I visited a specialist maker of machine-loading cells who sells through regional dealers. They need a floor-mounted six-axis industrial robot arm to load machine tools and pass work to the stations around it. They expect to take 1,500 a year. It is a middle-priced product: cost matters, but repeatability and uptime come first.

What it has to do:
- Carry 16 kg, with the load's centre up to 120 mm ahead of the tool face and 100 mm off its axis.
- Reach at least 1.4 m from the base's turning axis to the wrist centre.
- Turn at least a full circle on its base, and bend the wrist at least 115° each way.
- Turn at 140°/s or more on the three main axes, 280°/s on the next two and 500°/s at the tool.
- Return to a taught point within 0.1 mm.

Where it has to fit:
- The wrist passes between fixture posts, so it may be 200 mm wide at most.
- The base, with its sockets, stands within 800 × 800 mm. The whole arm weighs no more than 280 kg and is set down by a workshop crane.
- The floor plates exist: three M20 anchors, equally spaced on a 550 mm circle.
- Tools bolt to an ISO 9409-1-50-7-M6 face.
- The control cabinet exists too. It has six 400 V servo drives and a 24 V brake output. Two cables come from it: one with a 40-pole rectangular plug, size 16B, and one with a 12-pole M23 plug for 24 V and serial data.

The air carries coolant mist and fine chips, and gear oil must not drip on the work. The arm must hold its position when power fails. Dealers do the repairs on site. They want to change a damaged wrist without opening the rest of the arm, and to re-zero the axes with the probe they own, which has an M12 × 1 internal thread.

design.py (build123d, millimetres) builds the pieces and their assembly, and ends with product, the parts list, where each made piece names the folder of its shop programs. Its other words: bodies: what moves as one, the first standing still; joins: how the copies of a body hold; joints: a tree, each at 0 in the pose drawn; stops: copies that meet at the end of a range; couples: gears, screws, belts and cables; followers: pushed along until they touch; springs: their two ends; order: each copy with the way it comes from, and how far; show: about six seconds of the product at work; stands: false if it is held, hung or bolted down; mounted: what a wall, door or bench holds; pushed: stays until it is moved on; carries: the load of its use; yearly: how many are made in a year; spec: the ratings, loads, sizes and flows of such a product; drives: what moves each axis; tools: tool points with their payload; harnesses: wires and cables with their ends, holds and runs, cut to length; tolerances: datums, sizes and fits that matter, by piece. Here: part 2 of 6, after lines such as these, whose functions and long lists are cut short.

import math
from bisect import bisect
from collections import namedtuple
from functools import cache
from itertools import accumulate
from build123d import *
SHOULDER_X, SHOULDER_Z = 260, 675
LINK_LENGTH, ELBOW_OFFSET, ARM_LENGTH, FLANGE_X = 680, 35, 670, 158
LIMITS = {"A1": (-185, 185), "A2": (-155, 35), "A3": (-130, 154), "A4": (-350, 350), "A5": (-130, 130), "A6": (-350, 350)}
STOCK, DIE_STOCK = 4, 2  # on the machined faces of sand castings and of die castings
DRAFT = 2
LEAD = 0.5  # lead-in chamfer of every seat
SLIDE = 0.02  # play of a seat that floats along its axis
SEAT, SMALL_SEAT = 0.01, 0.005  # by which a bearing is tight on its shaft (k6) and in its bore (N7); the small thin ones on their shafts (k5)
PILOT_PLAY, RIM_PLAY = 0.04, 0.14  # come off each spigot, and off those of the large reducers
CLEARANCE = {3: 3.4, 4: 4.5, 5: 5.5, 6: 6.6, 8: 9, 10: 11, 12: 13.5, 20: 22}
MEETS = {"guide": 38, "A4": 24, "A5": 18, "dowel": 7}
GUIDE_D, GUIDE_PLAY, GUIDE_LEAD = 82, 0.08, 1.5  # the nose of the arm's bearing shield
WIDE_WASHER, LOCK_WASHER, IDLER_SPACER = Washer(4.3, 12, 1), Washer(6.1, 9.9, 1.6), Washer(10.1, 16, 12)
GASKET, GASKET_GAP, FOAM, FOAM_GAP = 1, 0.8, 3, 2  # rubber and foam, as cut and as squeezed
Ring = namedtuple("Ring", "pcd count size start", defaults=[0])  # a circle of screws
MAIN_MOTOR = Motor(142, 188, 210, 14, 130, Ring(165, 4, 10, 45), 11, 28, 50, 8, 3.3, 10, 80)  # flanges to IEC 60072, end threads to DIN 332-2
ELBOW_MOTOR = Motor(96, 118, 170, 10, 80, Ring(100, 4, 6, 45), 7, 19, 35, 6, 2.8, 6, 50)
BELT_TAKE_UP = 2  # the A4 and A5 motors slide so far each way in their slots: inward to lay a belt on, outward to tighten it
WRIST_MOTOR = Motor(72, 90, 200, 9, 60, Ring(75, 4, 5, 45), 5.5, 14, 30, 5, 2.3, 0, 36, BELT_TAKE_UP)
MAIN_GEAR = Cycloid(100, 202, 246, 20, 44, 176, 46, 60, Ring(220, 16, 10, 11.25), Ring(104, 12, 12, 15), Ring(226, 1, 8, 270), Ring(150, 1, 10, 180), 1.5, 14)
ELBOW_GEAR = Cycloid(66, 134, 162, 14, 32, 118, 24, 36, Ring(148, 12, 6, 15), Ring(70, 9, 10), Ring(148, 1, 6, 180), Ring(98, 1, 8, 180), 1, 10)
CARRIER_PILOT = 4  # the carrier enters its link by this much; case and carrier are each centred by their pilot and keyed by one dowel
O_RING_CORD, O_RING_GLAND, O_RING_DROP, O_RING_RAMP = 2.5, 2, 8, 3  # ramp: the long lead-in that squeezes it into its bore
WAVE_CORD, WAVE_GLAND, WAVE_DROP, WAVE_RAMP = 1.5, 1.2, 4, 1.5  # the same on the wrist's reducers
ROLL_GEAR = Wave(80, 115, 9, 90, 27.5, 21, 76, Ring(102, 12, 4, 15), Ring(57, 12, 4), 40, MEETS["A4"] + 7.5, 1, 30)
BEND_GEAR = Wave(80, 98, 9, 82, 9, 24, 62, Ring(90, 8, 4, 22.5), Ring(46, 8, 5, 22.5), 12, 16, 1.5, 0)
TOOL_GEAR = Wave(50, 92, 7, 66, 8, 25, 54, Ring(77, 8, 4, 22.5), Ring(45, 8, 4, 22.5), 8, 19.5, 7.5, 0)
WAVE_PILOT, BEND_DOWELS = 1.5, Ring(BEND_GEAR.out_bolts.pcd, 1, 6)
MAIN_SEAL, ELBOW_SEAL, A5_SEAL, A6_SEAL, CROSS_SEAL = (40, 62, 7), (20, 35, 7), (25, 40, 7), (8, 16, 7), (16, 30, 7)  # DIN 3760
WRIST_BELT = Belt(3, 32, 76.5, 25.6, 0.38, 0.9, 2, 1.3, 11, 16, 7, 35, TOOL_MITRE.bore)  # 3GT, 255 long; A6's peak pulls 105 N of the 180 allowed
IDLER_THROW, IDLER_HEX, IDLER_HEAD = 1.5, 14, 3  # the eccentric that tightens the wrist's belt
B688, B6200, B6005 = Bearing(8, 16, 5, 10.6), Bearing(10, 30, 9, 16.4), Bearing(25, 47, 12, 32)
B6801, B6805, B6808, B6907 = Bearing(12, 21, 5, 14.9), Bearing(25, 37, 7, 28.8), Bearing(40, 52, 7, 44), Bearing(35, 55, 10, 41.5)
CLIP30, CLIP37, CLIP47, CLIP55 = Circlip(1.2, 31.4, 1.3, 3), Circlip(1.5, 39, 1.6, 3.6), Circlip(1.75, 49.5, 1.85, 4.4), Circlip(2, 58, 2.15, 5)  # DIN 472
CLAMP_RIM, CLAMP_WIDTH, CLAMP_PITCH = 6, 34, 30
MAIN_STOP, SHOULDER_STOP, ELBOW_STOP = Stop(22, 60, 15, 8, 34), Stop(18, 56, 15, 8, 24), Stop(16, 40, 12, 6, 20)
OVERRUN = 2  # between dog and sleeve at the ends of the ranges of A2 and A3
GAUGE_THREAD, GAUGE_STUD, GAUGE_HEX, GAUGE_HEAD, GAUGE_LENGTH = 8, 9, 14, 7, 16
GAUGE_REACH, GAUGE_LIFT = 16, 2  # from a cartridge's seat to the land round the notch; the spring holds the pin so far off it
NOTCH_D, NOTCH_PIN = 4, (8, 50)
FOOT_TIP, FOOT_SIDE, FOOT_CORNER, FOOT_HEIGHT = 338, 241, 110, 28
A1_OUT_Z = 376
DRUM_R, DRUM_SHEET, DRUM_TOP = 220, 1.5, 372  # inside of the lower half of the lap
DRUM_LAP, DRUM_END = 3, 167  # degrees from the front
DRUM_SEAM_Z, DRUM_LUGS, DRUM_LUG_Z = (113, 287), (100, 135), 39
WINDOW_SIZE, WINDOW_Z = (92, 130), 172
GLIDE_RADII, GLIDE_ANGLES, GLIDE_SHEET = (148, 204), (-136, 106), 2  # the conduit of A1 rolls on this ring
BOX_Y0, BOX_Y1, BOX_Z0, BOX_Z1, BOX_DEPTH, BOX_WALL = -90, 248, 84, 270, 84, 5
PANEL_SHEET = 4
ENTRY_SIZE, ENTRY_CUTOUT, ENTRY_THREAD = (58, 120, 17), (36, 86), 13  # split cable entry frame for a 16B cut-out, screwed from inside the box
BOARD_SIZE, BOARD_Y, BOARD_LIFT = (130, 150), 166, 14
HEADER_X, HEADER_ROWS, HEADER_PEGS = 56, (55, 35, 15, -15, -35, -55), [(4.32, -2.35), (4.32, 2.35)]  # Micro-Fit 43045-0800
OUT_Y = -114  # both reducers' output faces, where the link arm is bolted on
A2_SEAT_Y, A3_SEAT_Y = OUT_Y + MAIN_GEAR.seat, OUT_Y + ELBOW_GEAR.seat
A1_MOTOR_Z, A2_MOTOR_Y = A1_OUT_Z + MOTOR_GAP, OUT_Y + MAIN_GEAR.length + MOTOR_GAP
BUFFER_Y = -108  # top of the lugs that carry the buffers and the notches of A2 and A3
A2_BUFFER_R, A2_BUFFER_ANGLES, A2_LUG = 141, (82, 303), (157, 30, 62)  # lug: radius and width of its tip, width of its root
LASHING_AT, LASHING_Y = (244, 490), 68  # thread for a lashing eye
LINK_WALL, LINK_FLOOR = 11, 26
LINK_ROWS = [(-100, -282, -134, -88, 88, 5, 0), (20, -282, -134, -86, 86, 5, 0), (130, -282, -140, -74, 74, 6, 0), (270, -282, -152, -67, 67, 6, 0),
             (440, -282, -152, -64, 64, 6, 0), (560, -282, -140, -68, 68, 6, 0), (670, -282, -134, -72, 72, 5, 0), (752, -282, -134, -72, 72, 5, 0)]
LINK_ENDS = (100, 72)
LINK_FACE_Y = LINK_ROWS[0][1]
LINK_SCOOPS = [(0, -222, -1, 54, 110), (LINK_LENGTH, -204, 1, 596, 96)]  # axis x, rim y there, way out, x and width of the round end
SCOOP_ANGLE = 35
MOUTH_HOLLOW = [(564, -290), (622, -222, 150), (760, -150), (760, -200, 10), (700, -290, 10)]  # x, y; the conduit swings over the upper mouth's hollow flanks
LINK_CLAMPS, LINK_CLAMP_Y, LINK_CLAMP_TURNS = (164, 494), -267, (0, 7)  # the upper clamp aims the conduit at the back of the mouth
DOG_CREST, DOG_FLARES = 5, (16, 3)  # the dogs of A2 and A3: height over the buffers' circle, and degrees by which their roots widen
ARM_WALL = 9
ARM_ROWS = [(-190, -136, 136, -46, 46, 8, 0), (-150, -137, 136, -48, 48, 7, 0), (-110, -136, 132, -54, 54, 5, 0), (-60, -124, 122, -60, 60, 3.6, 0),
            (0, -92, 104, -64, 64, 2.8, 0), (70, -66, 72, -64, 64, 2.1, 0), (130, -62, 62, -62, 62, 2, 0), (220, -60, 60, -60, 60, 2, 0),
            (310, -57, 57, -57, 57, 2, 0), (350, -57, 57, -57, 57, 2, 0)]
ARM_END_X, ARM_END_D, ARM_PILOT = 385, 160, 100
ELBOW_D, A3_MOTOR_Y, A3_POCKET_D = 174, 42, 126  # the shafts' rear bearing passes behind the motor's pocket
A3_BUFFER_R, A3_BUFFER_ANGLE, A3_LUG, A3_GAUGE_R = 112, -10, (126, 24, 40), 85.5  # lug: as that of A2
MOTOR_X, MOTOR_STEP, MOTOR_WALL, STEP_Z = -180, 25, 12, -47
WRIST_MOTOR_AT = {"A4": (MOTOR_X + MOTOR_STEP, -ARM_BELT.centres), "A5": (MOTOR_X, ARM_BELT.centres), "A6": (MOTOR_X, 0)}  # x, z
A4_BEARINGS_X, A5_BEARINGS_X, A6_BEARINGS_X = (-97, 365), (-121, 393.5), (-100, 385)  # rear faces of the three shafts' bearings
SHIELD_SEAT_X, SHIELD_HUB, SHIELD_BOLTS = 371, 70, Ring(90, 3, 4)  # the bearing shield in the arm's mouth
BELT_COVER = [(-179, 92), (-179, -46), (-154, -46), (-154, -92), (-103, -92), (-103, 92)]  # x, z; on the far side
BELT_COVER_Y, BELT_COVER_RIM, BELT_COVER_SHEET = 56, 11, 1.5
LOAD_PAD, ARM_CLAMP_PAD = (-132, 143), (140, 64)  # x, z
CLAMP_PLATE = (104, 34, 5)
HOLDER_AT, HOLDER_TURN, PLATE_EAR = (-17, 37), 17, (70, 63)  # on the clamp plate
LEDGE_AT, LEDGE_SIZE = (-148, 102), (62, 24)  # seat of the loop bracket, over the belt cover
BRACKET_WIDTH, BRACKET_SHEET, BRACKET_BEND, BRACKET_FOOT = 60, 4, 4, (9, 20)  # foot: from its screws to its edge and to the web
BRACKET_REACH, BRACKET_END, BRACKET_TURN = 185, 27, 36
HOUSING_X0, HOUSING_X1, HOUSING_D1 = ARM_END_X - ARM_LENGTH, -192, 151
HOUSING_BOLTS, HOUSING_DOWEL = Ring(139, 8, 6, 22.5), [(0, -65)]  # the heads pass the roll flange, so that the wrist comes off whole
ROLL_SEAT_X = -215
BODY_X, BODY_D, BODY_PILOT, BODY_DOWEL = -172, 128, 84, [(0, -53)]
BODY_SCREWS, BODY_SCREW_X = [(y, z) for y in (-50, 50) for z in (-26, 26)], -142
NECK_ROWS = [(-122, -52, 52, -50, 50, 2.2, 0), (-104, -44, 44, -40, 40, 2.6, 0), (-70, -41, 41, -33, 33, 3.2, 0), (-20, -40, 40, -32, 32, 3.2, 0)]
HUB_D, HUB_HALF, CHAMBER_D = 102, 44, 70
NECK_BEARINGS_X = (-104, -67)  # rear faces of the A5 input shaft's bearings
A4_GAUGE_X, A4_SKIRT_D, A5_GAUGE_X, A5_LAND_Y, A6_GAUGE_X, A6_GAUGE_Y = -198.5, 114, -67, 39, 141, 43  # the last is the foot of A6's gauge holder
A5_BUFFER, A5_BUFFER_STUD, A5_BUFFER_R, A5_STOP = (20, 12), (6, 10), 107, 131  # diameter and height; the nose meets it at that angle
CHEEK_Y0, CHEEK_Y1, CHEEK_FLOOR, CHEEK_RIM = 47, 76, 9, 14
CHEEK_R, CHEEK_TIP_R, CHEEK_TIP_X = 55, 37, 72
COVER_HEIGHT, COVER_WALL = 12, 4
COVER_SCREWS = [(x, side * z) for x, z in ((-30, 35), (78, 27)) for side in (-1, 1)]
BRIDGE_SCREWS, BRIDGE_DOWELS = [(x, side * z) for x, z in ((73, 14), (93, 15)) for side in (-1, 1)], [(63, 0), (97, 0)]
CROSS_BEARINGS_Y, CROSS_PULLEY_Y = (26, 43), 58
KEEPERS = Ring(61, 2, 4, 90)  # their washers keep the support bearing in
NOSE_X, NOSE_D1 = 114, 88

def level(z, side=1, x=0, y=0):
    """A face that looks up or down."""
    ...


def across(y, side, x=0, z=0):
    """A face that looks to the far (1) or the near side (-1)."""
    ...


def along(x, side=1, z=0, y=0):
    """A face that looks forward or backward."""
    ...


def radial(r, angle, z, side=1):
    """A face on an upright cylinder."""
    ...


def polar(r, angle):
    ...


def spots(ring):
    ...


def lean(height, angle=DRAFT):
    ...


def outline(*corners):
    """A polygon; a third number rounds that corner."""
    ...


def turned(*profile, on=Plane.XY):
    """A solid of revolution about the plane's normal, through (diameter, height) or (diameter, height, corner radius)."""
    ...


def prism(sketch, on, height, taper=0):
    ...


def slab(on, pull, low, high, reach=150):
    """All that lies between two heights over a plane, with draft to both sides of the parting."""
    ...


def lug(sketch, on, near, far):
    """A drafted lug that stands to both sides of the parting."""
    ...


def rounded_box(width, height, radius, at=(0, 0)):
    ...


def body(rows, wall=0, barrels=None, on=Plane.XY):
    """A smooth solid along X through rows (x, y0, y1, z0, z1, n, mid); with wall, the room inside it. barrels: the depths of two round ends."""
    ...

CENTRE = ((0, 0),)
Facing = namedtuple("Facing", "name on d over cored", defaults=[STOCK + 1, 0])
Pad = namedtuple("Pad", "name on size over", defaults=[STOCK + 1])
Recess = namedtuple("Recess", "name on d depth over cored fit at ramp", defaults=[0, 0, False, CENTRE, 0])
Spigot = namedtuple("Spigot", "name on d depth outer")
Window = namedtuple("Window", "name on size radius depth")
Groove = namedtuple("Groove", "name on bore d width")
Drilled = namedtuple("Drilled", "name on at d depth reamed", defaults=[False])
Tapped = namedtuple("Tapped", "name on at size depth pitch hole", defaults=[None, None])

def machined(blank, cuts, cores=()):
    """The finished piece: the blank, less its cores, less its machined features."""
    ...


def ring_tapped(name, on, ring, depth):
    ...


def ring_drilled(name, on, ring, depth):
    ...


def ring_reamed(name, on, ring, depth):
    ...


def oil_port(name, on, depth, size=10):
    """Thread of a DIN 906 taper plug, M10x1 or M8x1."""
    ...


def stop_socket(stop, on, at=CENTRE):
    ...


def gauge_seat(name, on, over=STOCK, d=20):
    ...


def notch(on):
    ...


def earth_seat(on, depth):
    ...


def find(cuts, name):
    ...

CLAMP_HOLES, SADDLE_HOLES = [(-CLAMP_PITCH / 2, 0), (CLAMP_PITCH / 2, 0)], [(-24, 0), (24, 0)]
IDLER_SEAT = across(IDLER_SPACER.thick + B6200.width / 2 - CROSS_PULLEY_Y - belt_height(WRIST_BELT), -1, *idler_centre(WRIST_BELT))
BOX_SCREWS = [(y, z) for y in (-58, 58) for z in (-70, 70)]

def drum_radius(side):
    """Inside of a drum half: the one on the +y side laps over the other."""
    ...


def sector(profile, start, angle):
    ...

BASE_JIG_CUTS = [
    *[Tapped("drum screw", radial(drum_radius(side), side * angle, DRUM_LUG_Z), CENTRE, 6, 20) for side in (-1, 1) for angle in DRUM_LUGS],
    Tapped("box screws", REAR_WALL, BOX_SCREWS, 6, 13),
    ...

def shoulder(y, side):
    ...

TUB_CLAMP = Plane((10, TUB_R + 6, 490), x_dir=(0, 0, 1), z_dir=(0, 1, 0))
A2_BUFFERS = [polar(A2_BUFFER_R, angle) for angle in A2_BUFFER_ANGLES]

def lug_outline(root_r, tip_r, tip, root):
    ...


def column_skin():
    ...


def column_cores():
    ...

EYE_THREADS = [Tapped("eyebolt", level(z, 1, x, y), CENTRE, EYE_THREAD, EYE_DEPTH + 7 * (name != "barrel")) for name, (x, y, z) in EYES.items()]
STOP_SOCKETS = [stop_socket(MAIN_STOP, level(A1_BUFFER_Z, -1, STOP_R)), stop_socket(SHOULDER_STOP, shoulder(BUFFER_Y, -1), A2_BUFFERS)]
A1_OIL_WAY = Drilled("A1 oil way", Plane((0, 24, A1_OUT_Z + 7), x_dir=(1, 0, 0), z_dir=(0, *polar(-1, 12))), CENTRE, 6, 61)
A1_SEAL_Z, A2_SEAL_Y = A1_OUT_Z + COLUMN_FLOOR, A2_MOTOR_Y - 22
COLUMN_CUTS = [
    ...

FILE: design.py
    *[Facing("A2 buffer seat", across(BUFFER_Y, -1, SHOULDER_X + x, SHOULDER_Z + z), 64) for x, z in A2_BUFFERS],
    Recess("A2 motor face", shoulder(A2_MOTOR_Y, 1), MAIN_MOTOR.corner + 8, 0, STOCK + 1, MAIN_MOTOR.pilot - 18),
    Recess("A2 motor pilot", shoulder(A2_MOTOR_Y, 1), MAIN_MOTOR.pilot, A2_MOTOR_Y - A2_SEAL_Y, cored=42, fit=True),
    Recess("A2 pinion hole", shoulder(A2_SEAL_Y, 1), 50, 23, cored=42),
    Recess("A2 seal seat", shoulder(A2_SEAL_Y, 1), MAIN_SEAL[1], MAIN_SEAL[2], cored=50, fit=True),
    ring_tapped("A2 motor screws", shoulder(A2_MOTOR_Y, 1), MAIN_MOTOR.bolts, 19),
    Pad("cable clamp pad", TUB_CLAMP, (72, 30)),
    Tapped("cable clamp", TUB_CLAMP, SADDLE_HOLES, 5, 12),
    *[oil_port("A2 oil", across(A2_MOTOR_Y, 1, SHOULDER_X, SHOULDER_Z + z), 46) for z in (-88, 88)],
]
COLUMN_JIG_CUTS = [
    Tapped("lashing eye", across(-LASHING_Y, -1, *LASHING_AT), CENTRE, 8, 20),
    Drilled("clamping holes", level(A1_OUT_Z - 10, -1), spots(Ring(236, 6, 6, 30)), CLEARANCE[6], 34),  # hold the casting on the mill
]


@cache
def make_rotating_column():
    return machined(column_skin(), [*COLUMN_JIG_CUTS, A1_OIL_WAY, *COLUMN_CUTS, *STOP_SOCKETS, *EYE_THREADS], column_cores())


# ================================================================ link arm
LINK_HUBS = [(0, MAIN_GEAR, 200, 160), (LINK_LENGTH, ELBOW_GEAR, 146, 124)]  # x, reducer, diameter of flange and of its root
LINK_LIP_Y = OUT_Y + CARRIER_PILOT
LINK_GAUGES = {"A2 gauge": -MAIN_GEAR.case_dowels.pcd / 2, "A3 gauge": LINK_LENGTH + A3_GAUGE_R}  # x
LINK_EARTH = across(-146, -1, 75, -10)  # inside the lower mouth
# Where the buffers stand at the two ends of each range, in degrees from the link's x; the dog lies between them
DOG_SPANS = [(A2_BUFFER_ANGLES[0] + LIMITS["A2"][1], A2_BUFFER_ANGLES[1] + LIMITS["A2"][0]), (A3_BUFFER_ANGLE - LIMITS["A3"][0], A3_BUFFER_ANGLE - LIMITS["A3"][1] + 360)]


def dog_outline(hub_r, r, stop, span, flare):
    """A sector on a hub, whose radial flanks meet the buffers."""
    gap = math.degrees(math.asin((stop.sleeve / 2 + OVERRUN) / r))
    flanks = [[polar(hub_r - 12, angle + side * flare), (*polar(r - 16, angle), 12), polar(2 * r, angle)] for angle, side in ((span[0] + gap, -1), (span[1] - gap, 1))]
    with BuildSketch() as dog:
        add(outline(*flanks[0], *flanks[1][::-1]))
        Circle(r + DOG_CREST, mode=Mode.INTERSECT)
        fillet(dog.vertices().sort_by_distance((0, 0, 0))[-2:], 3)
    return dog.sketch


@cache
def link_skin():
    with BuildPart() as link:
        add(body(LINK_ROWS, barrels=LINK_ENDS))
        for x, _, d, root in LINK_HUBS:
            add(turned((0, -STOCK - 2), (d, -1), (d, 22, 6), (root, 52), (0, 52), on=across(LINK_LIP_Y, -1, x)))
        for (x, _, d, _), *sizes in zip(LINK_HUBS, (A2_BUFFER_R, A3_BUFFER_R), (SHOULDER_STOP, ELBOW_STOP), DOG_SPANS, DOG_FLARES):
            dog = dog_outline(d / 2, *sizes)
            add(prism(dog, across(LINK_LIP_Y + 5, -1, x), 50) & slab(across(LINK_LIP_Y, -1), (0, 0, 1), 0.5, 38, 170))
        for x, way in zip(LINK_GAUGES.values(), (1, -1)):  # lugs of the gauge cartridges
            add(lug(rounded_box(34, 18, 3, (x + way * 9, LINK_LIP_Y - 9.5)), level(0), 9, 9))
    return link.part


@cache
def link_cores():
    with BuildPart() as core:
        add(body(LINK_ROWS, LINK_WALL, LINK_ENDS))
        for x in LINK_CLAMPS:  # seats of the conduit clamps
            add(prism(rounded_box(CLAMP_WIDTH + 8, 52, 5), across(LINK_CLAMP_Y, -1, x), 12), mode=Mode.SUBTRACT)
        for x, y, way, round_x, round_d in LINK_SCOOPS:
            out = Vector(*polar(1, -90 + way * SCOOP_ANGLE), 0)
            add(turned((0, -2), (310, 4), (310, 125), (0, 133), on=Plane((x, y, 0), x_dir=(0, 0, 1), z_dir=out)))
            add(turned((0, 0), (round_d, 0), (round_d, 62), (0, 66), on=across(LINK_FACE_Y + 50, -1, round_x)))
        add(lug(outline(*MOUTH_HOLLOW[::-1]), level(0), 85, 85))
    return [core.part]


LINK_CUTS = [
    *[cut for x, gear, d, _ in LINK_HUBS for cut in (
        Facing("hub face", across(LINK_LIP_Y, 1, x), d + 4, STOCK + 3),
        Recess("carrier seat", across(LINK_LIP_Y, 1, x), gear.carrier, CARRIER_PILOT, fit=True),
        Recess("O-ring seat", across(OUT_Y, 1, x), gear.face_ring + 2 * O_RING_CORD, O_RING_GLAND),
        ring_drilled("carrier screws", across(OUT_Y, 1, x), gear.out_bolts, LINK_FLOOR + 2),
        ring_reamed("carrier dowels", across(OUT_Y, 1, x), gear.out_dowels, 13),
        Recess("screw face", across(OUT_Y - LINK_FLOOR, -1, x), gear.out_bolts.pcd + 2 * gear.out_bolts.size + 2, 0, 20))],
    *[cut for name, x in LINK_GAUGES.items() for cut in (
        Tapped(name, across(LINK_LIP_Y, 1, x), CENTRE, GAUGE_THREAD, GAUGE_REACH + 5),
        Recess(name + " seat", across(BUFFER_Y - GAUGE_REACH, -1, x), 24, 0, STOCK + 1))],
    *earth_seat(LINK_EARTH, 10),
]
LINK_CLAMP_HOLES = [[polar(r, 90 + turn) for r, _ in CLAMP_HOLES] for turn in LINK_CLAMP_TURNS]
LINK_CLAMP_CUTS = [Drilled("clamp screws", across(LINK_FACE_Y, -1, x), at, CLEARANCE[6], 18) for x, at in zip(LINK_CLAMPS, LINK_CLAMP_HOLES)]
# In line with the clamps' screws; they hold the casting on the mill
LINK_HOLDING = [Drilled("clamping holes", across(-140, 1, x), [(u, -v) for u, v in at], CLEARANCE[6], 25) for x, at in zip(LINK_CLAMPS, LINK_CLAMP_HOLES)]


@cache
def make_link_arm():
    return machined(link_skin(), LINK_CLAMP_CUTS + LINK_HOLDING + LINK_CUTS, link_cores())


# ================================================================ arm housing
def elbow(y, side):
    return across(y, side, 0, ELBOW_OFFSET)


def ahead_of_motors(gap):
    """All that lies ahead of the stepped motor plate, by gap."""
    wires = []
    for y in (-120, 0, 120):
        x, z = MOTOR_X + gap + lean(abs(y)), STEP_Z + STOCK + gap + lean(abs(y))
        wires.append(Wire.make_polygon([(x, y, 200), (x, y, z), (x + MOTOR_STEP, y, z), (x + MOTOR_STEP, y, -200), (500, y, -200), (500, y, 200)]))
    return Solid.make_loft(wires, ruled=True)


A3_BUFFERS = [polar(A3_BUFFER_R, A3_BUFFER_ANGLE)]
A3_FLOOR_Y = OUT_Y + ELBOW_GEAR.length + 4
A3_PLUGS = [level(ELBOW_OFFSET + 75, 1, x, A3_FLOOR_Y - 2) for x in (-32, 32)]  # filler and vent
ARM_EARTH = across(55, 1, -89, 5)
LEDGE = across(BELT_COVER_Y, 1, *LEDGE_AT)
BELT_PAD = across(BELT_COVER_Y, 1)
BELT_COVER_SCREWS = [(x, -z) for x, z in ((-173.5, 84), (-173.5, 23), (-173.5, -38), (-148.5, -84), (-112, -84), (-112, -28), (-112, 28), (-112, 84))]
A3_NOTCH, A3_NOTCH_PROUD = across(A3_SEAT_Y, -1, 0, ELBOW_OFFSET + A3_GAUGE_R), A3_SEAT_Y - BUFFER_Y


def belt_cover_outline(inset=0):
    """As seen from the far side; inset by its rim, the window under it."""
    inward = [(1, -1), (1, 1), (1, 1), (1, 1), (-1.5, 1), (-1.5, -1)]
    return outline(*[(x + i * inset, -z - k * inset, 6) for (x, z), (i, k) in zip(BELT_COVER, inward)][::-1])


@cache
def arm_skin():
    with BuildPart() as arm:
        add(body(ARM_ROWS, on=across(0, -1)))
        add(ahead_of_motors(-STOCK), mode=Mode.INTERSECT)
        add(turned((0, 316), (106, 316), (122, 342, 40), (ARM_END_D, 368, 8), (ARM_END_D, ARM_END_X + 2), (0, ARM_END_X + 6), on=along(0)))
        add(turned((0, -66), (A3_POCKET_D + 18, -66, 5), (ELBOW_D - 12, -30), (ELBOW_D + 4, 0), (ELBOW_D, STOCK - A3_SEAT_Y), (0, STOCK - A3_SEAT_Y), on=elbow(0, -1)))
        add(prism(Rot(0, 0, A3_BUFFER_ANGLE) * lug_outline(60, *A3_LUG), elbow(BUFFER_Y - STOCK, -1), -80, -1.1))
        add(prism(rounded_box(18, 22, 8, (0, A3_GAUGE_R - 2)), elbow(0, -1), -A3_SEAT_Y - 1, 1.1))  # rib of the notch pin
        add(lug(rounded_box(32, 30, 5, (LOAD_PAD[0], LOAD_PAD[1] + STOCK - 15)), across(0, -1), 36, 36))
        add(lug(rounded_box(CLAMP_PLATE[0] + 4, 22, 4, (ARM_CLAMP_PAD[0], ARM_CLAMP_PAD[1] + STOCK - 11)), across(0, -1), 18, 18))
        add(prism(belt_cover_outline(), BELT_PAD.offset(STOCK), -30, -1.1))
        add(prism(rounded_box(*LEDGE_SIZE, 6), LEDGE.offset(STOCK), -30, -1.1))
    return arm.part


@cache
def arm_cores():
    with BuildPart() as core:
        add(body(ARM_ROWS, ARM_WALL, on=across(0, -1)))
        add(ahead_of_motors(MOTOR_WALL), mode=Mode.INTERSECT)
        add(turned((0, 0), (ELBOW_GEAR.body + 22, 0, 6), (ELBOW_GEAR.body + 26, 50), (0, 50), on=elbow(A3_FLOOR_Y + 11, -1)), mode=Mode.SUBTRACT)
        add(turned((0, 0), (A3_POCKET_D + 16, 0, 6), (A3_POCKET_D + 20, 60), (0, 60), on=elbow(A3_MOTOR_Y - 12, 1)), mode=Mode.SUBTRACT)
        add(prism(rounded_box(30, 78, 6, (A4_BEARINGS_X[0] + 13, 0)), across(-80, 1), 160), mode=Mode.SUBTRACT)  # web of the rear bearing
        add(prism(rounded_box(CLAMP_PLATE[0], 24, 8), level(ARM_CLAMP_PAD[1] - 20, 1, ARM_CLAMP_PAD[0]), 30), mode=Mode.SUBTRACT)
        d = B6907.outer - 2 * STOCK  # its funnel leads the shafts in from the front
        add(turned((0, -8), (d, -8), (d, 10), (d + 18, 28), (d + 18, 34), (0, 34), on=along(A4_BEARINGS_X[0])))
        add(prism(belt_cover_outline(BELT_COVER_RIM), BELT_PAD.offset(-26), 60, 1.1))
        d = SHIELD_HUB + 6
        add(turned((0, 330), (d, 330), (d, ARM_END_X + 50), (0, ARM_END_X + 54), on=along(0)))
        d = WRIST_MOTOR.pilot - 2 * STOCK
        for x, z in WRIST_MOTOR_AT.values():
            add(turned((0, -20), (d, -20), (d, 40), (0, 43), on=along(x, -1, z)))
    bore, pocket = ELBOW_GEAR.body - 2 * STOCK, A3_POCKET_D - 2 * STOCK
    return [core.part,
            turned((0, 0), (bore, 0, 4), (bore, 38), (bore - 5, 75), (0, 75), on=elbow(A3_FLOOR_Y - STOCK, -1)),
            turned((0, 0), (pocket, 0, 4), (pocket, 20), (pocket - 5, 55), (0, 55), on=elbow(A3_MOTOR_Y + STOCK, 1))]


ARM_CUTS = [
    Recess("A3 reducer face", elbow(A3_SEAT_Y, -1), ELBOW_GEAR.flange + 1, 0, A3_SEAT_Y - BUFFER_Y + STOCK + 1, ELBOW_GEAR.body - 16),
    Recess("A3 reducer bore", elbow(A3_SEAT_Y, -1), ELBOW_GEAR.body, A3_FLOOR_Y - A3_SEAT_Y - STOCK - 1, cored=ELBOW_GEAR.body - 18, fit=True, ramp=O_RING_RAMP),
    Recess("A3 oil room", elbow(A3_FLOOR_Y - STOCK - 1, -1), ELBOW_GEAR.body - 1, STOCK + 1),
    Recess("A3 pinion hole", elbow(A3_FLOOR_Y, -1), 28, 13),
    Recess("A3 seal seat", elbow(A3_FLOOR_Y, -1), ELBOW_SEAL[1], ELBOW_SEAL[2], cored=28, fit=True),
    ring_tapped("A3 reducer screws", elbow(A3_SEAT_Y, -1), ELBOW_GEAR.case_bolts, 19),
    ring_reamed("A3 reducer dowels", elbow(A3_SEAT_Y, -1), ELBOW_GEAR.case_dowels, 11),
    Recess("A3 buffer seat", elbow(BUFFER_Y, -1), 60, 0, STOCK + 1, at=[polar(A3_BUFFER_R - 13, A3_BUFFER_ANGLE)]),
    stop_socket(ELBOW_STOP, elbow(BUFFER_Y, -1), A3_BUFFERS),
    Recess("notch pin seat", A3_NOTCH, 14, 0, STOCK + 1),
    Drilled("notch pin", A3_NOTCH, CENTRE, NOTCH_PIN[0], NOTCH_PIN[1] - A3_NOTCH_PROUD + 1, True),
    Recess("A3 motor pocket", elbow(A3_MOTOR_Y, 1), A3_POCKET_D, 0, 26),
    Recess("A3 motor pilot", elbow(A3_MOTOR_Y, 1), ELBOW_MOTOR.pilot, 13, fit=True),
    ring_tapped("A3 motor screws", elbow(A3_MOTOR_Y, 1), ELBOW_MOTOR.bolts, 14),
    Pad("belt cover pad", across(BELT_COVER_Y, 1, -141), (82, 190)),
    Tapped("belt cover", BELT_PAD, BELT_COVER_SCREWS, 4, 9),
    Pad("ledge", LEDGE, (LEDGE_SIZE[0] + 4, LEDGE_SIZE[1] + 4)),
    Tapped("loop bracket", LEDGE, CLAMP_HOLES, 6, 15),
    *earth_seat(ARM_EARTH, 10),
    Facing("wrist face", along(ARM_END_X), ARM_END_D + 4, 7, SHIELD_HUB),
    Recess("wrist pilot", along(ARM_END_X), ARM_PILOT, ARM_END_X - SHIELD_SEAT_X, cored=SHIELD_HUB, fit=True),
    ring_tapped("wrist screws", along(ARM_END_X), HOUSING_BOLTS, 16),
    Drilled("wrist dowel", along(ARM_END_X), HOUSING_DOWEL, 6, 21 - MEETS["dowel"], True),
    ring_tapped("shield screws", along(SHIELD_SEAT_X), SHIELD_BOLTS, 11),
    Pad("motor plate", along(MOTOR_X, -1, 46), (100, 200)),
    Recess("A4 motor face", along(WRIST_MOTOR_AT["A4"][0], -1, WRIST_MOTOR_AT["A4"][1]), WRIST_MOTOR.corner + 2 * BELT_TAKE_UP, 0, STOCK + 1, WRIST_MOTOR.pilot - 10),
    *[cut for x, z in WRIST_MOTOR_AT.values() for cut in (
        Recess("motor pilot", along(x, -1, z), WRIST_MOTOR.pilot + 2 * BELT_TAKE_UP * (z != 0), MOTOR_WALL + 3, cored=WRIST_MOTOR.pilot - 10, fit=True),
        ring_tapped("motor screws", along(x, -1, z), WRIST_MOTOR.bolts, 16))],
    Recess("rear bearing seat", along(A4_BEARINGS_X[0] - 3, -1), B6907.outer + SLIDE, 23, cored=B6907.outer - 10, fit=True),
    *[cut for on in A3_PLUGS for cut in (Recess("A3 oil seat", on, 16, 0, 11), oil_port("A3 oil", on, 21))],
    Pad("load pad", level(LOAD_PAD[1], 1, LOAD_PAD[0]), (36, 76)),
    Tapped("load screws", level(LOAD_PAD[1], 1, LOAD_PAD[0]), [(0, -22), (0, 22)], 8, 10),
    Window("clamp pad", level(ARM_CLAMP_PAD[1] + 42, 1, ARM_CLAMP_PAD[0]), (CLAMP_PLATE[0] + 12, 44), 11, 42),
    Tapped("clamp plate", level(ARM_CLAMP_PAD[1], 1, ARM_CLAMP_PAD[0]), [(-42, 0), (42, 0)], 6, 13),
]
# Through the wrist flange's far side; they bolt the casting to its upright fixture
ARM_HOLDING = [Drilled("clamping holes", along(ARM_END_X + 3), [(72.5, z) for z in (-18, -6, 6, 18)], CLEARANCE[6], 40)]


@cache
def make_arm_housing():
    return machined(arm_skin(), ARM_HOLDING + ARM_CUTS, arm_cores())


# ================================================================ wrist housing, along z from its rear face
HOUSING_LENGTH, HOUSING_SEAT = HOUSING_X1 - HOUSING_X0, ROLL_SEAT_X - HOUSING_X0
HOUSING_SCREW_Z, HOUSING_SPIGOT, HOUSING_STEP = 46, 6, HOUSING_SEAT - 30


@cache
def housing_skin():
    top, mouth, bore = HOUSING_LENGTH + DIE_STOCK, ROLL_GEAR.flange + 2 - 2 * DIE_STOCK, ROLL_GEAR.body - 2 * DIE_STOCK
    guide, end = GUIDE_D - 2 * DIE_STOCK, -HOUSING_SPIGOT - DIE_STOCK
    return turned((guide + 1, end), (ARM_PILOT + 3, end), (ARM_PILOT + 4, -DIE_STOCK), (ARM_END_D, -DIE_STOCK), (HOUSING_D1 + 2, top, 3), (mouth, top),
                  (mouth - 2, HOUSING_SEAT + DIE_STOCK, 3), (bore, HOUSING_SEAT + DIE_STOCK), (bore - 2, HOUSING_STEP + 6), (guide + 2, HOUSING_STEP + DIE_STOCK), (guide, -DIE_STOCK))


HOUSING_PILOT = [(ARM_PILOT - PILOT_PLAY - 2 * LEAD, -HOUSING_SPIGOT), (ARM_PILOT - PILOT_PLAY, LEAD - HOUSING_SPIGOT), (ARM_PILOT - PILOT_PLAY, 0)]
HOUSING_MOUTH = [(GUIDE_D + 2 * GUIDE_LEAD, -HOUSING_SPIGOT), (GUIDE_D, GUIDE_LEAD - HOUSING_SPIGOT)]
HOUSING_BORE = [(GUIDE_D, HOUSING_STEP), (ROLL_GEAR.body, HOUSING_STEP), (ROLL_GEAR.body, HOUSING_SEAT - LEAD), (ROLL_GEAR.body + 2 * LEAD, HOUSING_SEAT), (ROLL_GEAR.flange + 2, HOUSING_SEAT),
                (ROLL_GEAR.flange + 2, HOUSING_LENGTH - LEAD), (ROLL_GEAR.flange + 3, HOUSING_LENGTH)]
HOUSING_CUTS = [
    ring_drilled("housing screws", level(0, -1), HOUSING_BOLTS, HOUSING_SCREW_Z + 0.5),
    Recess("screw wells", level(HOUSING_LENGTH), 11, HOUSING_LENGTH - HOUSING_SCREW_Z, at=spots(HOUSING_BOLTS)),
    ring_tapped("reducer screws", level(HOUSING_SEAT), ROLL_GEAR.case_bolts, 13),
    *gauge_seat("A4 gauge", along(A4_SKIRT_D / 2 + GAUGE_REACH, 1, A4_GAUGE_X - HOUSING_X0), STOCK + 1),
    Drilled("dowel", level(0, -1), [(x, -y) for x, y in HOUSING_DOWEL], 6, 11, True),
]


@cache
def make_wrist_housing():
    bored = turned(*HOUSING_PILOT, (200, 0), (200, HOUSING_LENGTH), *HOUSING_BORE[::-1], *HOUSING_MOUTH[::-1])
    return machined(housing_skin() & bored, HOUSING_CUTS)


# ================================================================ wrist body: rolls with A4 and carries the A5 axis
TRUNNION_Y = CHEEK_Y0 + CHEEK_FLOOR
TRUNNION_FLOAT = 1  # the A5 reducer alone locates the fork: the support bearing stands this far off the trunnion's shoulder
NECK_SEAL_X = NECK_BEARINGS_X[1] + B6005.width

A5_BUFFER_SEATS = [Plane(Rot(0, side * A5_STOP, 0) * level(-side * (TOOL_GEAR.flange / 2 + A5_BUFFER[1]), side, A5_BUFFER_R).location) for side in (-1, 1)]


@cache
def wrist_body_skin():
    with BuildPart() as neck:
        add(turned((0, BODY_X - 5), (BODY_D, BODY_X - 1), (BODY_D - 4, -118, 5), (84, -108), (0, -104), on=along(0)))
        add(body(NECK_ROWS))
        side = HUB_HALF + DIE_STOCK
        add(turned((0, -side - 2), (HUB_D, -side + 1), (HUB_D, HUB_HALF - 2, 5), (50, HUB_HALF, 2), (48, TRUNNION_Y + DIE_STOCK), (0, TRUNNION_Y + DIE_STOCK + 1), on=across(0, -1)))
        for seat in A5_BUFFER_SEATS:
            add(prism(rounded_box(80, A5_BUFFER[0] + 8, 6, (26, 0)), seat, 40, -8), mode=Mode.SUBTRACT)
    return neck.part


@cache
def wrist_body_cores():
    mouth, chamber = BODY_PILOT - 2 * DIE_STOCK, CHAMBER_D - 2 * DIE_STOCK
    with BuildPart() as core:
        add(turned((0, BODY_X - 33), (mouth, BODY_X - 30), (mouth, -143, 6), (52, -135, 4), (52, -110), (42, -108), (42, -58), (32, -55), (32, 0), (0, 0), on=along(0)))
        add(turned((0, -83), (22, -82), (22, -22), (chamber, -22, 3), (chamber, 72), (0, 75), on=across(0, 1)))
    return [core.part]


def cross_shaft_seat(on, face_y, cored):
    """Bore, lip and circlip groove for a cross shaft's two bearings."""
    depth = face_y - CROSS_BEARINGS_Y[0]
    return [Recess("gear way", on, 27.5, face_y - 8, cored=cored),
            Recess("cross bearing seat", on, B6200.outer - SEAT, depth, cored=27.5, fit=True),
            Groove("circlip groove", on.offset(CROSS_BEARINGS_Y[1] + B6200.width - face_y), B6200.outer, CLIP30.groove, CLIP30.slot)]


WRIST_BODY_CUTS = [
    Facing("A5 reducer face", across(HUB_HALF, 1), HUB_D + 4, DIE_STOCK + 3, 60),
    Recess("gear chamber", across(HUB_HALF, 1), CHAMBER_D, HUB_HALF + 24.5),
    Recess("A5 reducer bore", across(HUB_HALF, 1), BEND_GEAR.body, BEND_GEAR.depth + 1, cored=CHAMBER_D, fit=True, ramp=WAVE_RAMP),
    ring_tapped("A5 reducer screws", across(HUB_HALF, 1), BEND_GEAR.case_bolts, 13),
    Recess("A5 gauge land", across(A5_LAND_Y, 1, A5_GAUGE_X), 20, 0, 4),
    notch(across(A5_LAND_Y, 1, A5_GAUGE_X)),
    Facing("trunnion end", across(-TRUNNION_Y, -1), 54, DIE_STOCK + 2),
    Spigot("trunnion shoulder", across(-TRUNNION_Y, -1), B6808.inner_ring, TRUNNION_Y - HUB_HALF - 1, 58),
    Spigot("trunnion", across(-TRUNNION_Y, -1), B6808.bore + SEAT, B6808.width + TRUNNION_FLOAT, 46),
    *cross_shaft_seat(across(-TRUNNION_Y, -1), TRUNNION_Y, 21),
    Facing("rear face", along(BODY_X, -1), BODY_D + 4, 6, 70),
    Recess("rear pilot", along(BODY_X, -1), BODY_PILOT, 6, cored=BODY_PILOT - 6, fit=True),
    Drilled("dowel", along(BODY_X, -1), BODY_DOWEL, 6, 11, True),
    Recess("input bearing seat", along(-110, -1), B6005.outer - SEAT, NECK_SEAL_X + 110, cored=31, fit=True),
    Recess("gear hub way", along(NECK_SEAL_X, -1), 36, 26, cored=31),
    Recess("input seal seat", along(NECK_SEAL_X, -1), A5_SEAL[1], A5_SEAL[2] + 1, cored=36, fit=True),
    Groove("input circlip groove", along(NECK_BEARINGS_X[0], -1), B6005.outer, CLIP47.groove, CLIP47.slot),
    *[Window("screw notch", across(math.copysign(BODY_D / 2 - 1, y), math.copysign(1, y), BODY_SCREW_X + 25, z + math.copysign(11, z)), (50, 44), 6, 22) for y, z in BODY_SCREWS],
    Drilled("body screws", along(BODY_X, -1), BODY_SCREWS, CLEARANCE[6], BODY_SCREW_X - BODY_X + 1),
]
WRIST_BODY_JIG_CUTS = [oil_port("oil", level(side * HUB_D / 2, side), 19, 8) for side in (-1, 1)]  # drain and filler
WRIST_BODY_JIG_CUTS += [Tapped("buffer", seat, CENTRE, A5_BUFFER_STUD[0], A5_BUFFER_STUD[1] + 1.5, hole=A5_BUFFER_STUD[1] + 3.5) for seat in A5_BUFFER_SEATS]


@cache
def make_wrist_body():
    return machined(wrist_body_skin(), WRIST_BODY_CUTS + WRIST_BODY_JIG_CUTS, wrist_body_cores())


# ================================================================ swing fork: housing with the near cheek, far cheek, two covers
def cheek_outline(inset=0):
    """Two circles joined by gently crowned flanks."""
    flank = 260
    a, b = flank - CHEEK_R, flank - CHEEK_TIP_R
    x = (a * a - b * b + CHEEK_TIP_X ** 2) / (2 * CHEEK_TIP_X)
    centre = Vector(x, -math.sqrt(a * a - x * x))
    rear, middle, front = (centre + (Vector(u, 0) - centre).normalized() * (flank - inset) for u in (0, CHEEK_TIP_X / 2, CHEEK_TIP_X))
    with BuildSketch() as sketch:
        with BuildLine():
            ThreePointArc(front, middle, rear)
            ThreePointArc(rear, (inset - CHEEK_R, 0), (rear.X, -rear.Y))
            ThreePointArc(*[(point.X, -point.Y) for point in (rear, middle, front)])
            ThreePointArc((front.X, -front.Y), (CHEEK_TIP_X + CHEEK_TIP_R - inset, 0), front)
        make_face()
    return sketch.sketch


@cache
def swing_skin():
    near, pull = across(0, -1), (0, 0, 1)
    with BuildPart() as swing:
        add(prism(cheek_outline(), near, 90) & slab(near, pull, CHEEK_Y0, CHEEK_Y1 + DIE_STOCK + 1.5))
        wedge = outline((HUB_D / 2 - 3, 0, 18), (106, -60), (130, -60), (130, 60), (106, 60))  # clears the neck until the buffer is spent
        add(prism(cheek_outline(1), near.offset(-70), 140) & prism(wedge, near.offset(-70), 140) & slab(near, pull, -CHEEK_Y0 - DIE_STOCK - 1, CHEEK_Y0 + 6))
        add(turned((0, 80), (56, 82), (TOOL_GEAR.flange, 97, 6), (TOOL_GEAR.flange, NOSE_X + 1), (0, NOSE_X + 4), on=along(0)))
    return swing.part


@cache
def swing_cores():
    near = across(0, -1)
    with BuildPart() as core:
        add(prism(cheek_outline(CHEEK_RIM), near, 120) & slab(near, (0, 0, 1), TRUNNION_Y + 1, 105))
        add(turned((0, 0), (22, 0), (22, 70), (0, 70), on=across(0, -1, WRIST_BELT.centres)))
        bore = TOOL_GEAR.body - 2 * DIE_STOCK
        add(turned((0, 77), (28, 77, 3), (28, 107), (bore, 107), (bore, 140), (0, 143), on=along(0)))
    return [core.part]


SWING_CUTS = [
    Pad("cover face", across(-CHEEK_Y1, -1, 27), (172, 116)),
    Recess("support bearing face", across(-TRUNNION_Y, -1), KEEPERS.pcd + WIDE_WASHER.outer + 1, 0, 4),
    Recess("trunnion way", across(-TRUNNION_Y, -1), 48, CHEEK_FLOOR + 1),
    Recess("support bearing seat", across(-TRUNNION_Y, -1), B6808.outer - SEAT, B6808.width, cored=48, fit=True),
    ring_tapped("keeper screws", across(-TRUNNION_Y, -1), KEEPERS, CHEEK_FLOOR + 2),
    Recess("idler seat", IDLER_SEAT, 20, 0, 4, at=[(IDLER_THROW, 0)]),
    Tapped("idler screw", IDLER_SEAT, [(IDLER_THROW, 0)], 4, CHEEK_FLOOR + 1),
    Recess("cross bearing face", across(-TRUNNION_Y, -1, WRIST_BELT.centres), 35, 0, 3, 21),
    *cross_shaft_seat(across(-TRUNNION_Y, -1, WRIST_BELT.centres), TRUNNION_Y, 21),
    Tapped("cover screws", across(-CHEEK_Y1, -1), COVER_SCREWS, 4, 9),
    Pad("cheek face", across(CHEEK_Y0, 1, 82), (66, 90)),
    Tapped("cheek screws", across(CHEEK_Y0, 1), BRIDGE_SCREWS, 6, 14),
    Drilled("cheek dowels", across(CHEEK_Y0, 1), BRIDGE_DOWELS, 6, 11, True),
    Facing("nose face", along(NOSE_X), TOOL_GEAR.flange + 4, 5, 56),
    Recess("A6 reducer bore", along(NOSE_X), TOOL_GEAR.body, TOOL_GEAR.depth + 1, cored=27, fit=True, ramp=WAVE_RAMP),
    Recess("gear chamber", along(NOSE_X - TOOL_GEAR.depth - 1), 32, 30, cored=21),
    ring_tapped("A6 reducer screws", along(NOSE_X), TOOL_GEAR.case_bolts, 10),
]
SWING_JIG_CUTS = [oil_port("oil", level(side * TOOL_GEAR.flange / 2, side, 103), 33, 8) for side in (-1, 1)]  # drain and filler


@cache
def make_swing_housing():
    return machined(swing_skin(), SWING_CUTS + SWING_JIG_CUTS, swing_cores())


CHEEK_THICK, CHEEK_ROOM = CHEEK_Y1 - CHEEK_Y0, HUB_HALF + BEND_GEAR.out_z - WAVE_PILOT - CHEEK_Y0
CHEEK_SCREW_Z, CHEEK_GAUGE_Z = 19, A5_LAND_Y + GAUGE_REACH - CHEEK_Y0


@cache
def cheek_skin():
    with BuildPart() as cheek:
        add(prism(cheek_outline(-0.5), level(-DIE_STOCK), CHEEK_THICK + 2 * DIE_STOCK, DRAFT))
        add(prism(rounded_box(34, 20, 9, (A5_GAUGE_X + 7, 0)), level(-DIE_STOCK), CHEEK_GAUGE_Z + 2 * DIE_STOCK, DRAFT))  # lug of the gauge cartridge
        d = BEND_GEAR.flange - 2
        add(turned((0, -DIE_STOCK), (d, -DIE_STOCK), (d - 2, CHEEK_ROOM - DIE_STOCK, 3), (0, CHEEK_ROOM - DIE_STOCK)), mode=Mode.SUBTRACT)
    return cheek.part


CHEEK_CUTS = [
    Pad("inner face", level(0, -1, 16), (194, 116), DIE_STOCK + 1),
    Recess("reducer room", level(0, -1), BEND_GEAR.flange + 2, CHEEK_ROOM),
    Recess("output seat", level(CHEEK_ROOM, -1), BEND_GEAR.out_d, WAVE_PILOT, fit=True),
    Drilled("dowels", level(0, -1), BRIDGE_DOWELS, 6, 11, True),
    Pad("cover face", level(CHEEK_THICK, 1, 27), (172, 116), DIE_STOCK + 1),
    Recess("screw wells", level(CHEEK_THICK), 11, CHEEK_THICK - CHEEK_SCREW_Z, at=BRIDGE_SCREWS),
    Drilled("bridge screws", level(CHEEK_SCREW_Z), BRIDGE_SCREWS, CLEARANCE[6], CHEEK_SCREW_Z + 0.5),
    ring_drilled("output screws", level(CHEEK_THICK), BEND_GEAR.out_bolts, 9),
    ring_reamed("output dowels", level(CHEEK_THICK), BEND_DOWELS, 10),
    *gauge_seat("A5 gauge", level(CHEEK_GAUGE_Z, 1, A5_GAUGE_X), d=22),
    Tapped("cover screws", level(CHEEK_THICK), COVER_SCREWS, 4, 11),
]


@cache
def make_swing_cheek():
    return machined(cheek_skin(), CHEEK_CUTS)


COVER_SCREW_Z = 5


@cache
def cover_skin():
    with BuildPart() as cover:
        add(prism(cheek_outline(0.4), level(-DIE_STOCK), COVER_HEIGHT + DIE_STOCK, 3))
        fillet(cover.edges().group_by(Axis.Z)[-1], 13)  # keeps the rolled wrist within 200
        with BuildPart(mode=Mode.SUBTRACT) as hollow:
            add(prism(cheek_outline(CHEEK_RIM), level(-DIE_STOCK), COVER_HEIGHT + DIE_STOCK - COVER_WALL, 3))
            fillet(hollow.edges().group_by(Axis.Z)[-1], 3)
    return cover.part


COVER_CUTS = [
    Recess("screw seats", level(COVER_SCREW_Z), 8, 0, COVER_HEIGHT - COVER_SCREW_Z + 1, at=COVER_SCREWS),
    Drilled("screws", level(COVER_SCREW_Z), COVER_SCREWS, CLEARANCE[4], COVER_SCREW_Z + 1),
    Pad("joint face", level(0, -1, 27), (172, 116), DIE_STOCK + 1),
]


@cache
def make_wrist_cover():
    return machined(cover_skin(), COVER_CUTS)


# ================================================================ junction box: floor on z = 0, about the cable window
BOX_SIZE = (BOX_Y1 - BOX_Y0, BOX_Z1 - BOX_Z0)
BOX_MIDDLE = (-(BOX_Y0 + BOX_Y1) / 2, (BOX_Z0 + BOX_Z1) / 2 - WINDOW_Z)
PANEL_SCREWS = [(BOX_MIDDLE[0] + i * (BOX_SIZE[0] / 2 - 8) / 3, BOX_MIDDLE[1] + k * (BOX_SIZE[1] / 2 - 8)) for i in (-3, -1, 1, 3) for k in (-1, 0, 1) if k or abs(i) == 3]
EARTH_RAIL, EARTH_RAIL_Z = [(50, y) for y in range(-50, 51, 20)], 20  # a cast bar with a screw for each earth wire
CONNECTOR_HOLES = [(x, y) for x in (-16, 16) for y in (-51.5, 51.5)]  # rectangular connector, size 16B
BOARD_HOLES = [(i * (BOARD_SIZE[0] / 2 - 5), k * (BOARD_SIZE[1] / 2 - 5)) for i in (-1, 1) for k in (-1, 0, 1)]
BOARD_POSTS = [(x - BOARD_Y, y + BOX_MIDDLE[1]) for x, y in BOARD_HOLES]


@cache
def box_skin():
    top = BOX_DEPTH + DIE_STOCK
    mouth = Plane((*BOX_MIDDLE, top), x_dir=(1, 0, 0), z_dir=(0, 0, -1))
    with BuildPart() as box:
        add(prism(rounded_box(*BOX_SIZE, 14), mouth, top, 1.5))
        with BuildPart(mode=Mode.SUBTRACT) as room:
            add(prism(rounded_box(BOX_SIZE[0] - 2 * BOX_WALL, BOX_SIZE[1] - 2 * BOX_WALL, 9), mouth, top - BOX_WALL - 1, 1.5))
            fillet(room.edges().group_by(Axis.Z)[0], 4)
            for x, y in PANEL_SCREWS:
                add(turned((0, 0), (16, 0), (11, top), (0, top), on=level(0, 1, x, y)), mode=Mode.SUBTRACT)
            for x, y in BOARD_POSTS:
                add(turned((0, 0), (9, 0), (7, BOARD_LIFT + 1), (0, BOARD_LIFT + 1), on=level(0, 1, x, y)), mode=Mode.SUBTRACT)
            add(prism(rounded_box(14, 116, 4, (EARTH_RAIL[0][0], 0)), level(0), EARTH_RAIL_Z + 1, 1.5), mode=Mode.SUBTRACT)
        add(prism(rounded_box(*ENTRY_CUTOUT, 4), level(BOX_WALL + 2, -1), BOX_WALL + 2, 3), mode=Mode.SUBTRACT)
    return box.part


BOX_CUTS = [
    Pad("rim", level(BOX_DEPTH, 1, *BOX_MIDDLE), (BOX_SIZE[0] + 4, BOX_SIZE[1] + 4), DIE_STOCK + 1),
    Recess("screw seats", level(BOX_WALL), 16, 0, 2, at=BOX_SCREWS),
    Recess("entry screw seats", level(BOX_WALL), 10, 0, 2, at=CONNECTOR_HOLES),
    Tapped("panel screws", level(BOX_DEPTH), PANEL_SCREWS, 4, 12),
    Recess("post tops", level(BOARD_LIFT), 10, 0, 2, at=BOARD_POSTS),
    Recess("earth seats", level(EARTH_RAIL_Z), 16, 0, 2, at=EARTH_RAIL),
]
BOX_JIG_CUTS = [
    Drilled("box screws", level(0, -1), BOX_SCREWS, CLEARANCE[6], BOX_WALL + 1),
    Drilled("entry screws", level(0, -1), CONNECTOR_HOLES, CLEARANCE[5], BOX_WALL + 1),
    Tapped("board screws", level(BOARD_LIFT), BOARD_POSTS, 3, 8),
    Tapped("earth screws", level(EARTH_RAIL_Z), EARTH_RAIL, 6, 10),
]


@cache
def make_junction_box():
    return machined(box_skin(), BOX_CUTS + BOX_JIG_CUTS)


# ================================================================ sheet pieces
DRUM_Z0 = FOOT_HEIGHT + 0.5


def drum_holes(side):
    """Angle from the front, height and diameter."""
    return [*((0, z, CLEARANCE[6] if side > 0 else CLINCH_HOLE) for z in DRUM_SEAM_Z), *((side * angle, DRUM_LUG_Z, 7) for angle in DRUM_LUGS)]


def drum_half(side):
    r = drum_radius(side)
    with BuildPart() as half:
        add(sector([(r, DRUM_Z0), (r + DRUM_SHEET, DRUM_Z0), (r + DRUM_SHEET, DRUM_TOP), (r, DRUM_TOP)], -DRUM_LAP if side > 0 else -DRUM_END, DRUM_END + DRUM_LAP))
        for angle, z, d in drum_holes(side):
            with Locations(radial(r, angle, z)):
                Cylinder(d / 2, 8, mode=Mode.SUBTRACT)
    return half.part


def make_outer_drum_cover():
    return drum_half(1)


def make_inner_drum_cover():
    return drum_half(-1)


def punched(sketch, holes, size):
    with BuildSketch() as flat:
        add(sketch)
        with Locations(*holes):
            Circle(CLEARANCE[size] / 2, mode=Mode.SUBTRACT)
    return flat.sketch


def belt_cover_flat():
    return punched(belt_cover_outline(), BELT_COVER_SCREWS, 4)


def belt_gasket_flat():
    return belt_cover_flat() - belt_cover_outline(BELT_COVER_RIM)


def wrist_gasket_flat():
    return punched(cheek_outline(0.4), COVER_SCREWS, 4) - cheek_outline(CHEEK_RIM + 1)


def panel_gasket_flat():
    return punched(rounded_box(*BOX_SIZE, 12, BOX_MIDDLE), PANEL_SCREWS, 4) - rounded_box(BOX_SIZE[0] - 28, BOX_SIZE[1] - 28, 6, BOX_MIDDLE)


def make_belt_cover():
    return prism(belt_cover_flat(), Plane.XY, BELT_COVER_SHEET)


def make_belt_cover_gasket():
    return prism(belt_gasket_flat(), Plane.XY, GASKET)


@cache
def make_wrist_cover_gasket():
    return prism(wrist_gasket_flat(), Plane.XY, GASKET)


def make_panel_gasket():
    return prism(panel_gasket_flat(), Plane.XY, FOAM)


MOTOR_SOCKET_AT, DATA_SOCKET_AT, PANEL_EARTH_AT = (0, 14), (-50, 62), (50, -55)
DATA_SOCKET_HOLES = [(x, y) for x in (-12, 12) for y in (-12, 12)]  # M23 flange socket
PANEL_CUTS = [Tapped("motor socket", level(PANEL_SHEET, 1, *MOTOR_SOCKET_AT), CONNECTOR_HOLES, 4, PANEL_SHEET + 2),
              Tapped("data socket", level(PANEL_SHEET, 1, *DATA_SOCKET_AT), DATA_SOCKET_HOLES, 3, PANEL_SHEET + 2),
              Tapped("earth screw", level(PANEL_SHEET), [PANEL_EARTH_AT], 6, PANEL_SHEET + 2)]


def panel_outline():
    with BuildSketch() as flat:
        add(rounded_box(*BOX_SIZE, 14, BOX_MIDDLE))
        add(rounded_box(35, 86, 2, MOTOR_SOCKET_AT), mode=Mode.SUBTRACT)
        with Locations(DATA_SOCKET_AT):
            Circle(10, mode=Mode.SUBTRACT)
        with Locations(*PANEL_SCREWS):
            Circle(CLEARANCE[4] / 2, mode=Mode.SUBTRACT)
    return flat.face()


def make_connector_panel():
    with BuildPart() as panel:
        extrude(panel_outline(), PANEL_SHEET)
    return machined(panel.part, PANEL_CUTS)


def glide_outline():
    first, last = GLIDE_ANGLES
    with BuildSketch() as flat:
        with BuildLine():
            for r in GLIDE_RADII:
                CenterArc((0, 0), r, first, last - first)
            for angle in GLIDE_ANGLES:
                Line(*[polar(r, angle) for r in GLIDE_RADII])
        make_face()
    return punched(flat.sketch, find(BASE_JIG_CUTS, "glide ring").at, 4)


def make_glide_ring():
    return prism(glide_outline(), Plane.XY, GLIDE_SHEET)


HOLDER_SEAT = Pos(*HOLDER_AT, CLAMP_PLATE[2]) * Rot(0, 0, HOLDER_TURN)
PLATE_HOLES = [tuple((HOLDER_SEAT * Pos(*hole)).position)[:2] for hole in CLAMP_HOLES]


def plate_outline():
    with BuildSketch() as flat:
        Rectangle(*CLAMP_PLATE[:2])
        with Locations((-CLAMP_PLATE[0] / 2, 0)):
            Rectangle(*PLATE_EAR, align=Align.MIN)
        fillet(flat.vertices(), 5)
        with Locations(*find(ARM_CUTS, "clamp plate").at):
            Circle(CLEARANCE[6] / 2, mode=Mode.SUBTRACT)
    return flat.face()


def make_clamp_plate():
    with BuildPart() as plate:
        extrude(plate_outline(), CLAMP_PLATE[2])
        with Locations(level(0, -1)), Locations(*[(x, -y) for x, y in PLATE_HOLES]):
            CounterSinkHole(CLEARANCE[6] / 2, SUNK_HEAD / 2, counter_sink_angle=90)
    return plate.part


BRACKET_CLAMP = across(-BRACKET_FOOT[1], 1, 0, BRACKET_REACH).location * Rot(0, 0, -90 - BRACKET_TURN)


def bracket_leg(length, holes):
    """One leg of the loop bracket, from the bend at y = 0 to its rounded end."""
    half = BRACKET_WIDTH / 2
    return punched(outline((-half, 0), (half, 0), (half, length, 6), (-half, length, 6)), holes, 6)


def bracket_legs():
    """The foot and the web."""
    foot, web = BRACKET_FOOT[1] - BRACKET_BEND, BRACKET_REACH - BRACKET_BEND - BRACKET_SHEET
    clamp = [polar(r, 90 + BRACKET_TURN) for r, _ in CLAMP_HOLES]
    return bracket_leg(foot + BRACKET_FOOT[0], [(x, foot) for x, _ in CLAMP_HOLES]), bracket_leg(web + BRACKET_END, [(x, web + y) for x, y in clamp])


def make_loop_bracket():
    """An angle whose foot lies on z = 0."""
    (foot, web), y, z = bracket_legs(), BRACKET_BEND - BRACKET_FOOT[1], BRACKET_BEND + BRACKET_SHEET
    with BuildPart() as bracket:
        add(prism(foot, level(0, 1, 0, y), BRACKET_SHEET))
        revolve(bracket.faces().sort_by(Axis.Y)[0], Axis((0, y, z), (-1, 0, 0)), 90)
        add(prism(web, across(-BRACKET_FOOT[1], -1, 0, z), BRACKET_SHEET))
    return bracket.part


def make_resolver_board():
    with BuildPart() as board:
        add(prism(rounded_box(*BOARD_SIZE, 3), Plane.XY, 1.6))
        with Locations(*BOARD_HOLES):
            Hole(1.6)
        with Locations(*[(HEADER_X, y) for y in HEADER_ROWS]), Locations(*HEADER_PEGS):
            Hole(1.5)
    return board.part


# ================================================================ turned pieces, along z
# A profile is a list of (diameter, length) steps from z = 0 up; a third number makes the step a cone that ends at that diameter.
def stepped(steps, inside=False):
    """The corners of a stepped outline as (diameter, z), with a lead-in at both ends."""
    ends = [0, *accumulate(step[1] for step in steps)]
    corners = list(dict.fromkeys(corner for (d, _, *cone), z0, z1 in zip(steps, ends, ends[1:]) for corner in ((d, z0), (*(cone or [d]), z1))))
    (d0, _), (d1, top), edge = corners[0], corners[-1], 2 * LEAD * (1 if inside else -1)
    return [(d0 + edge, 0), (d0, LEAD), *corners[1:-1], (d1, top - LEAD), (d1 + edge, top)]
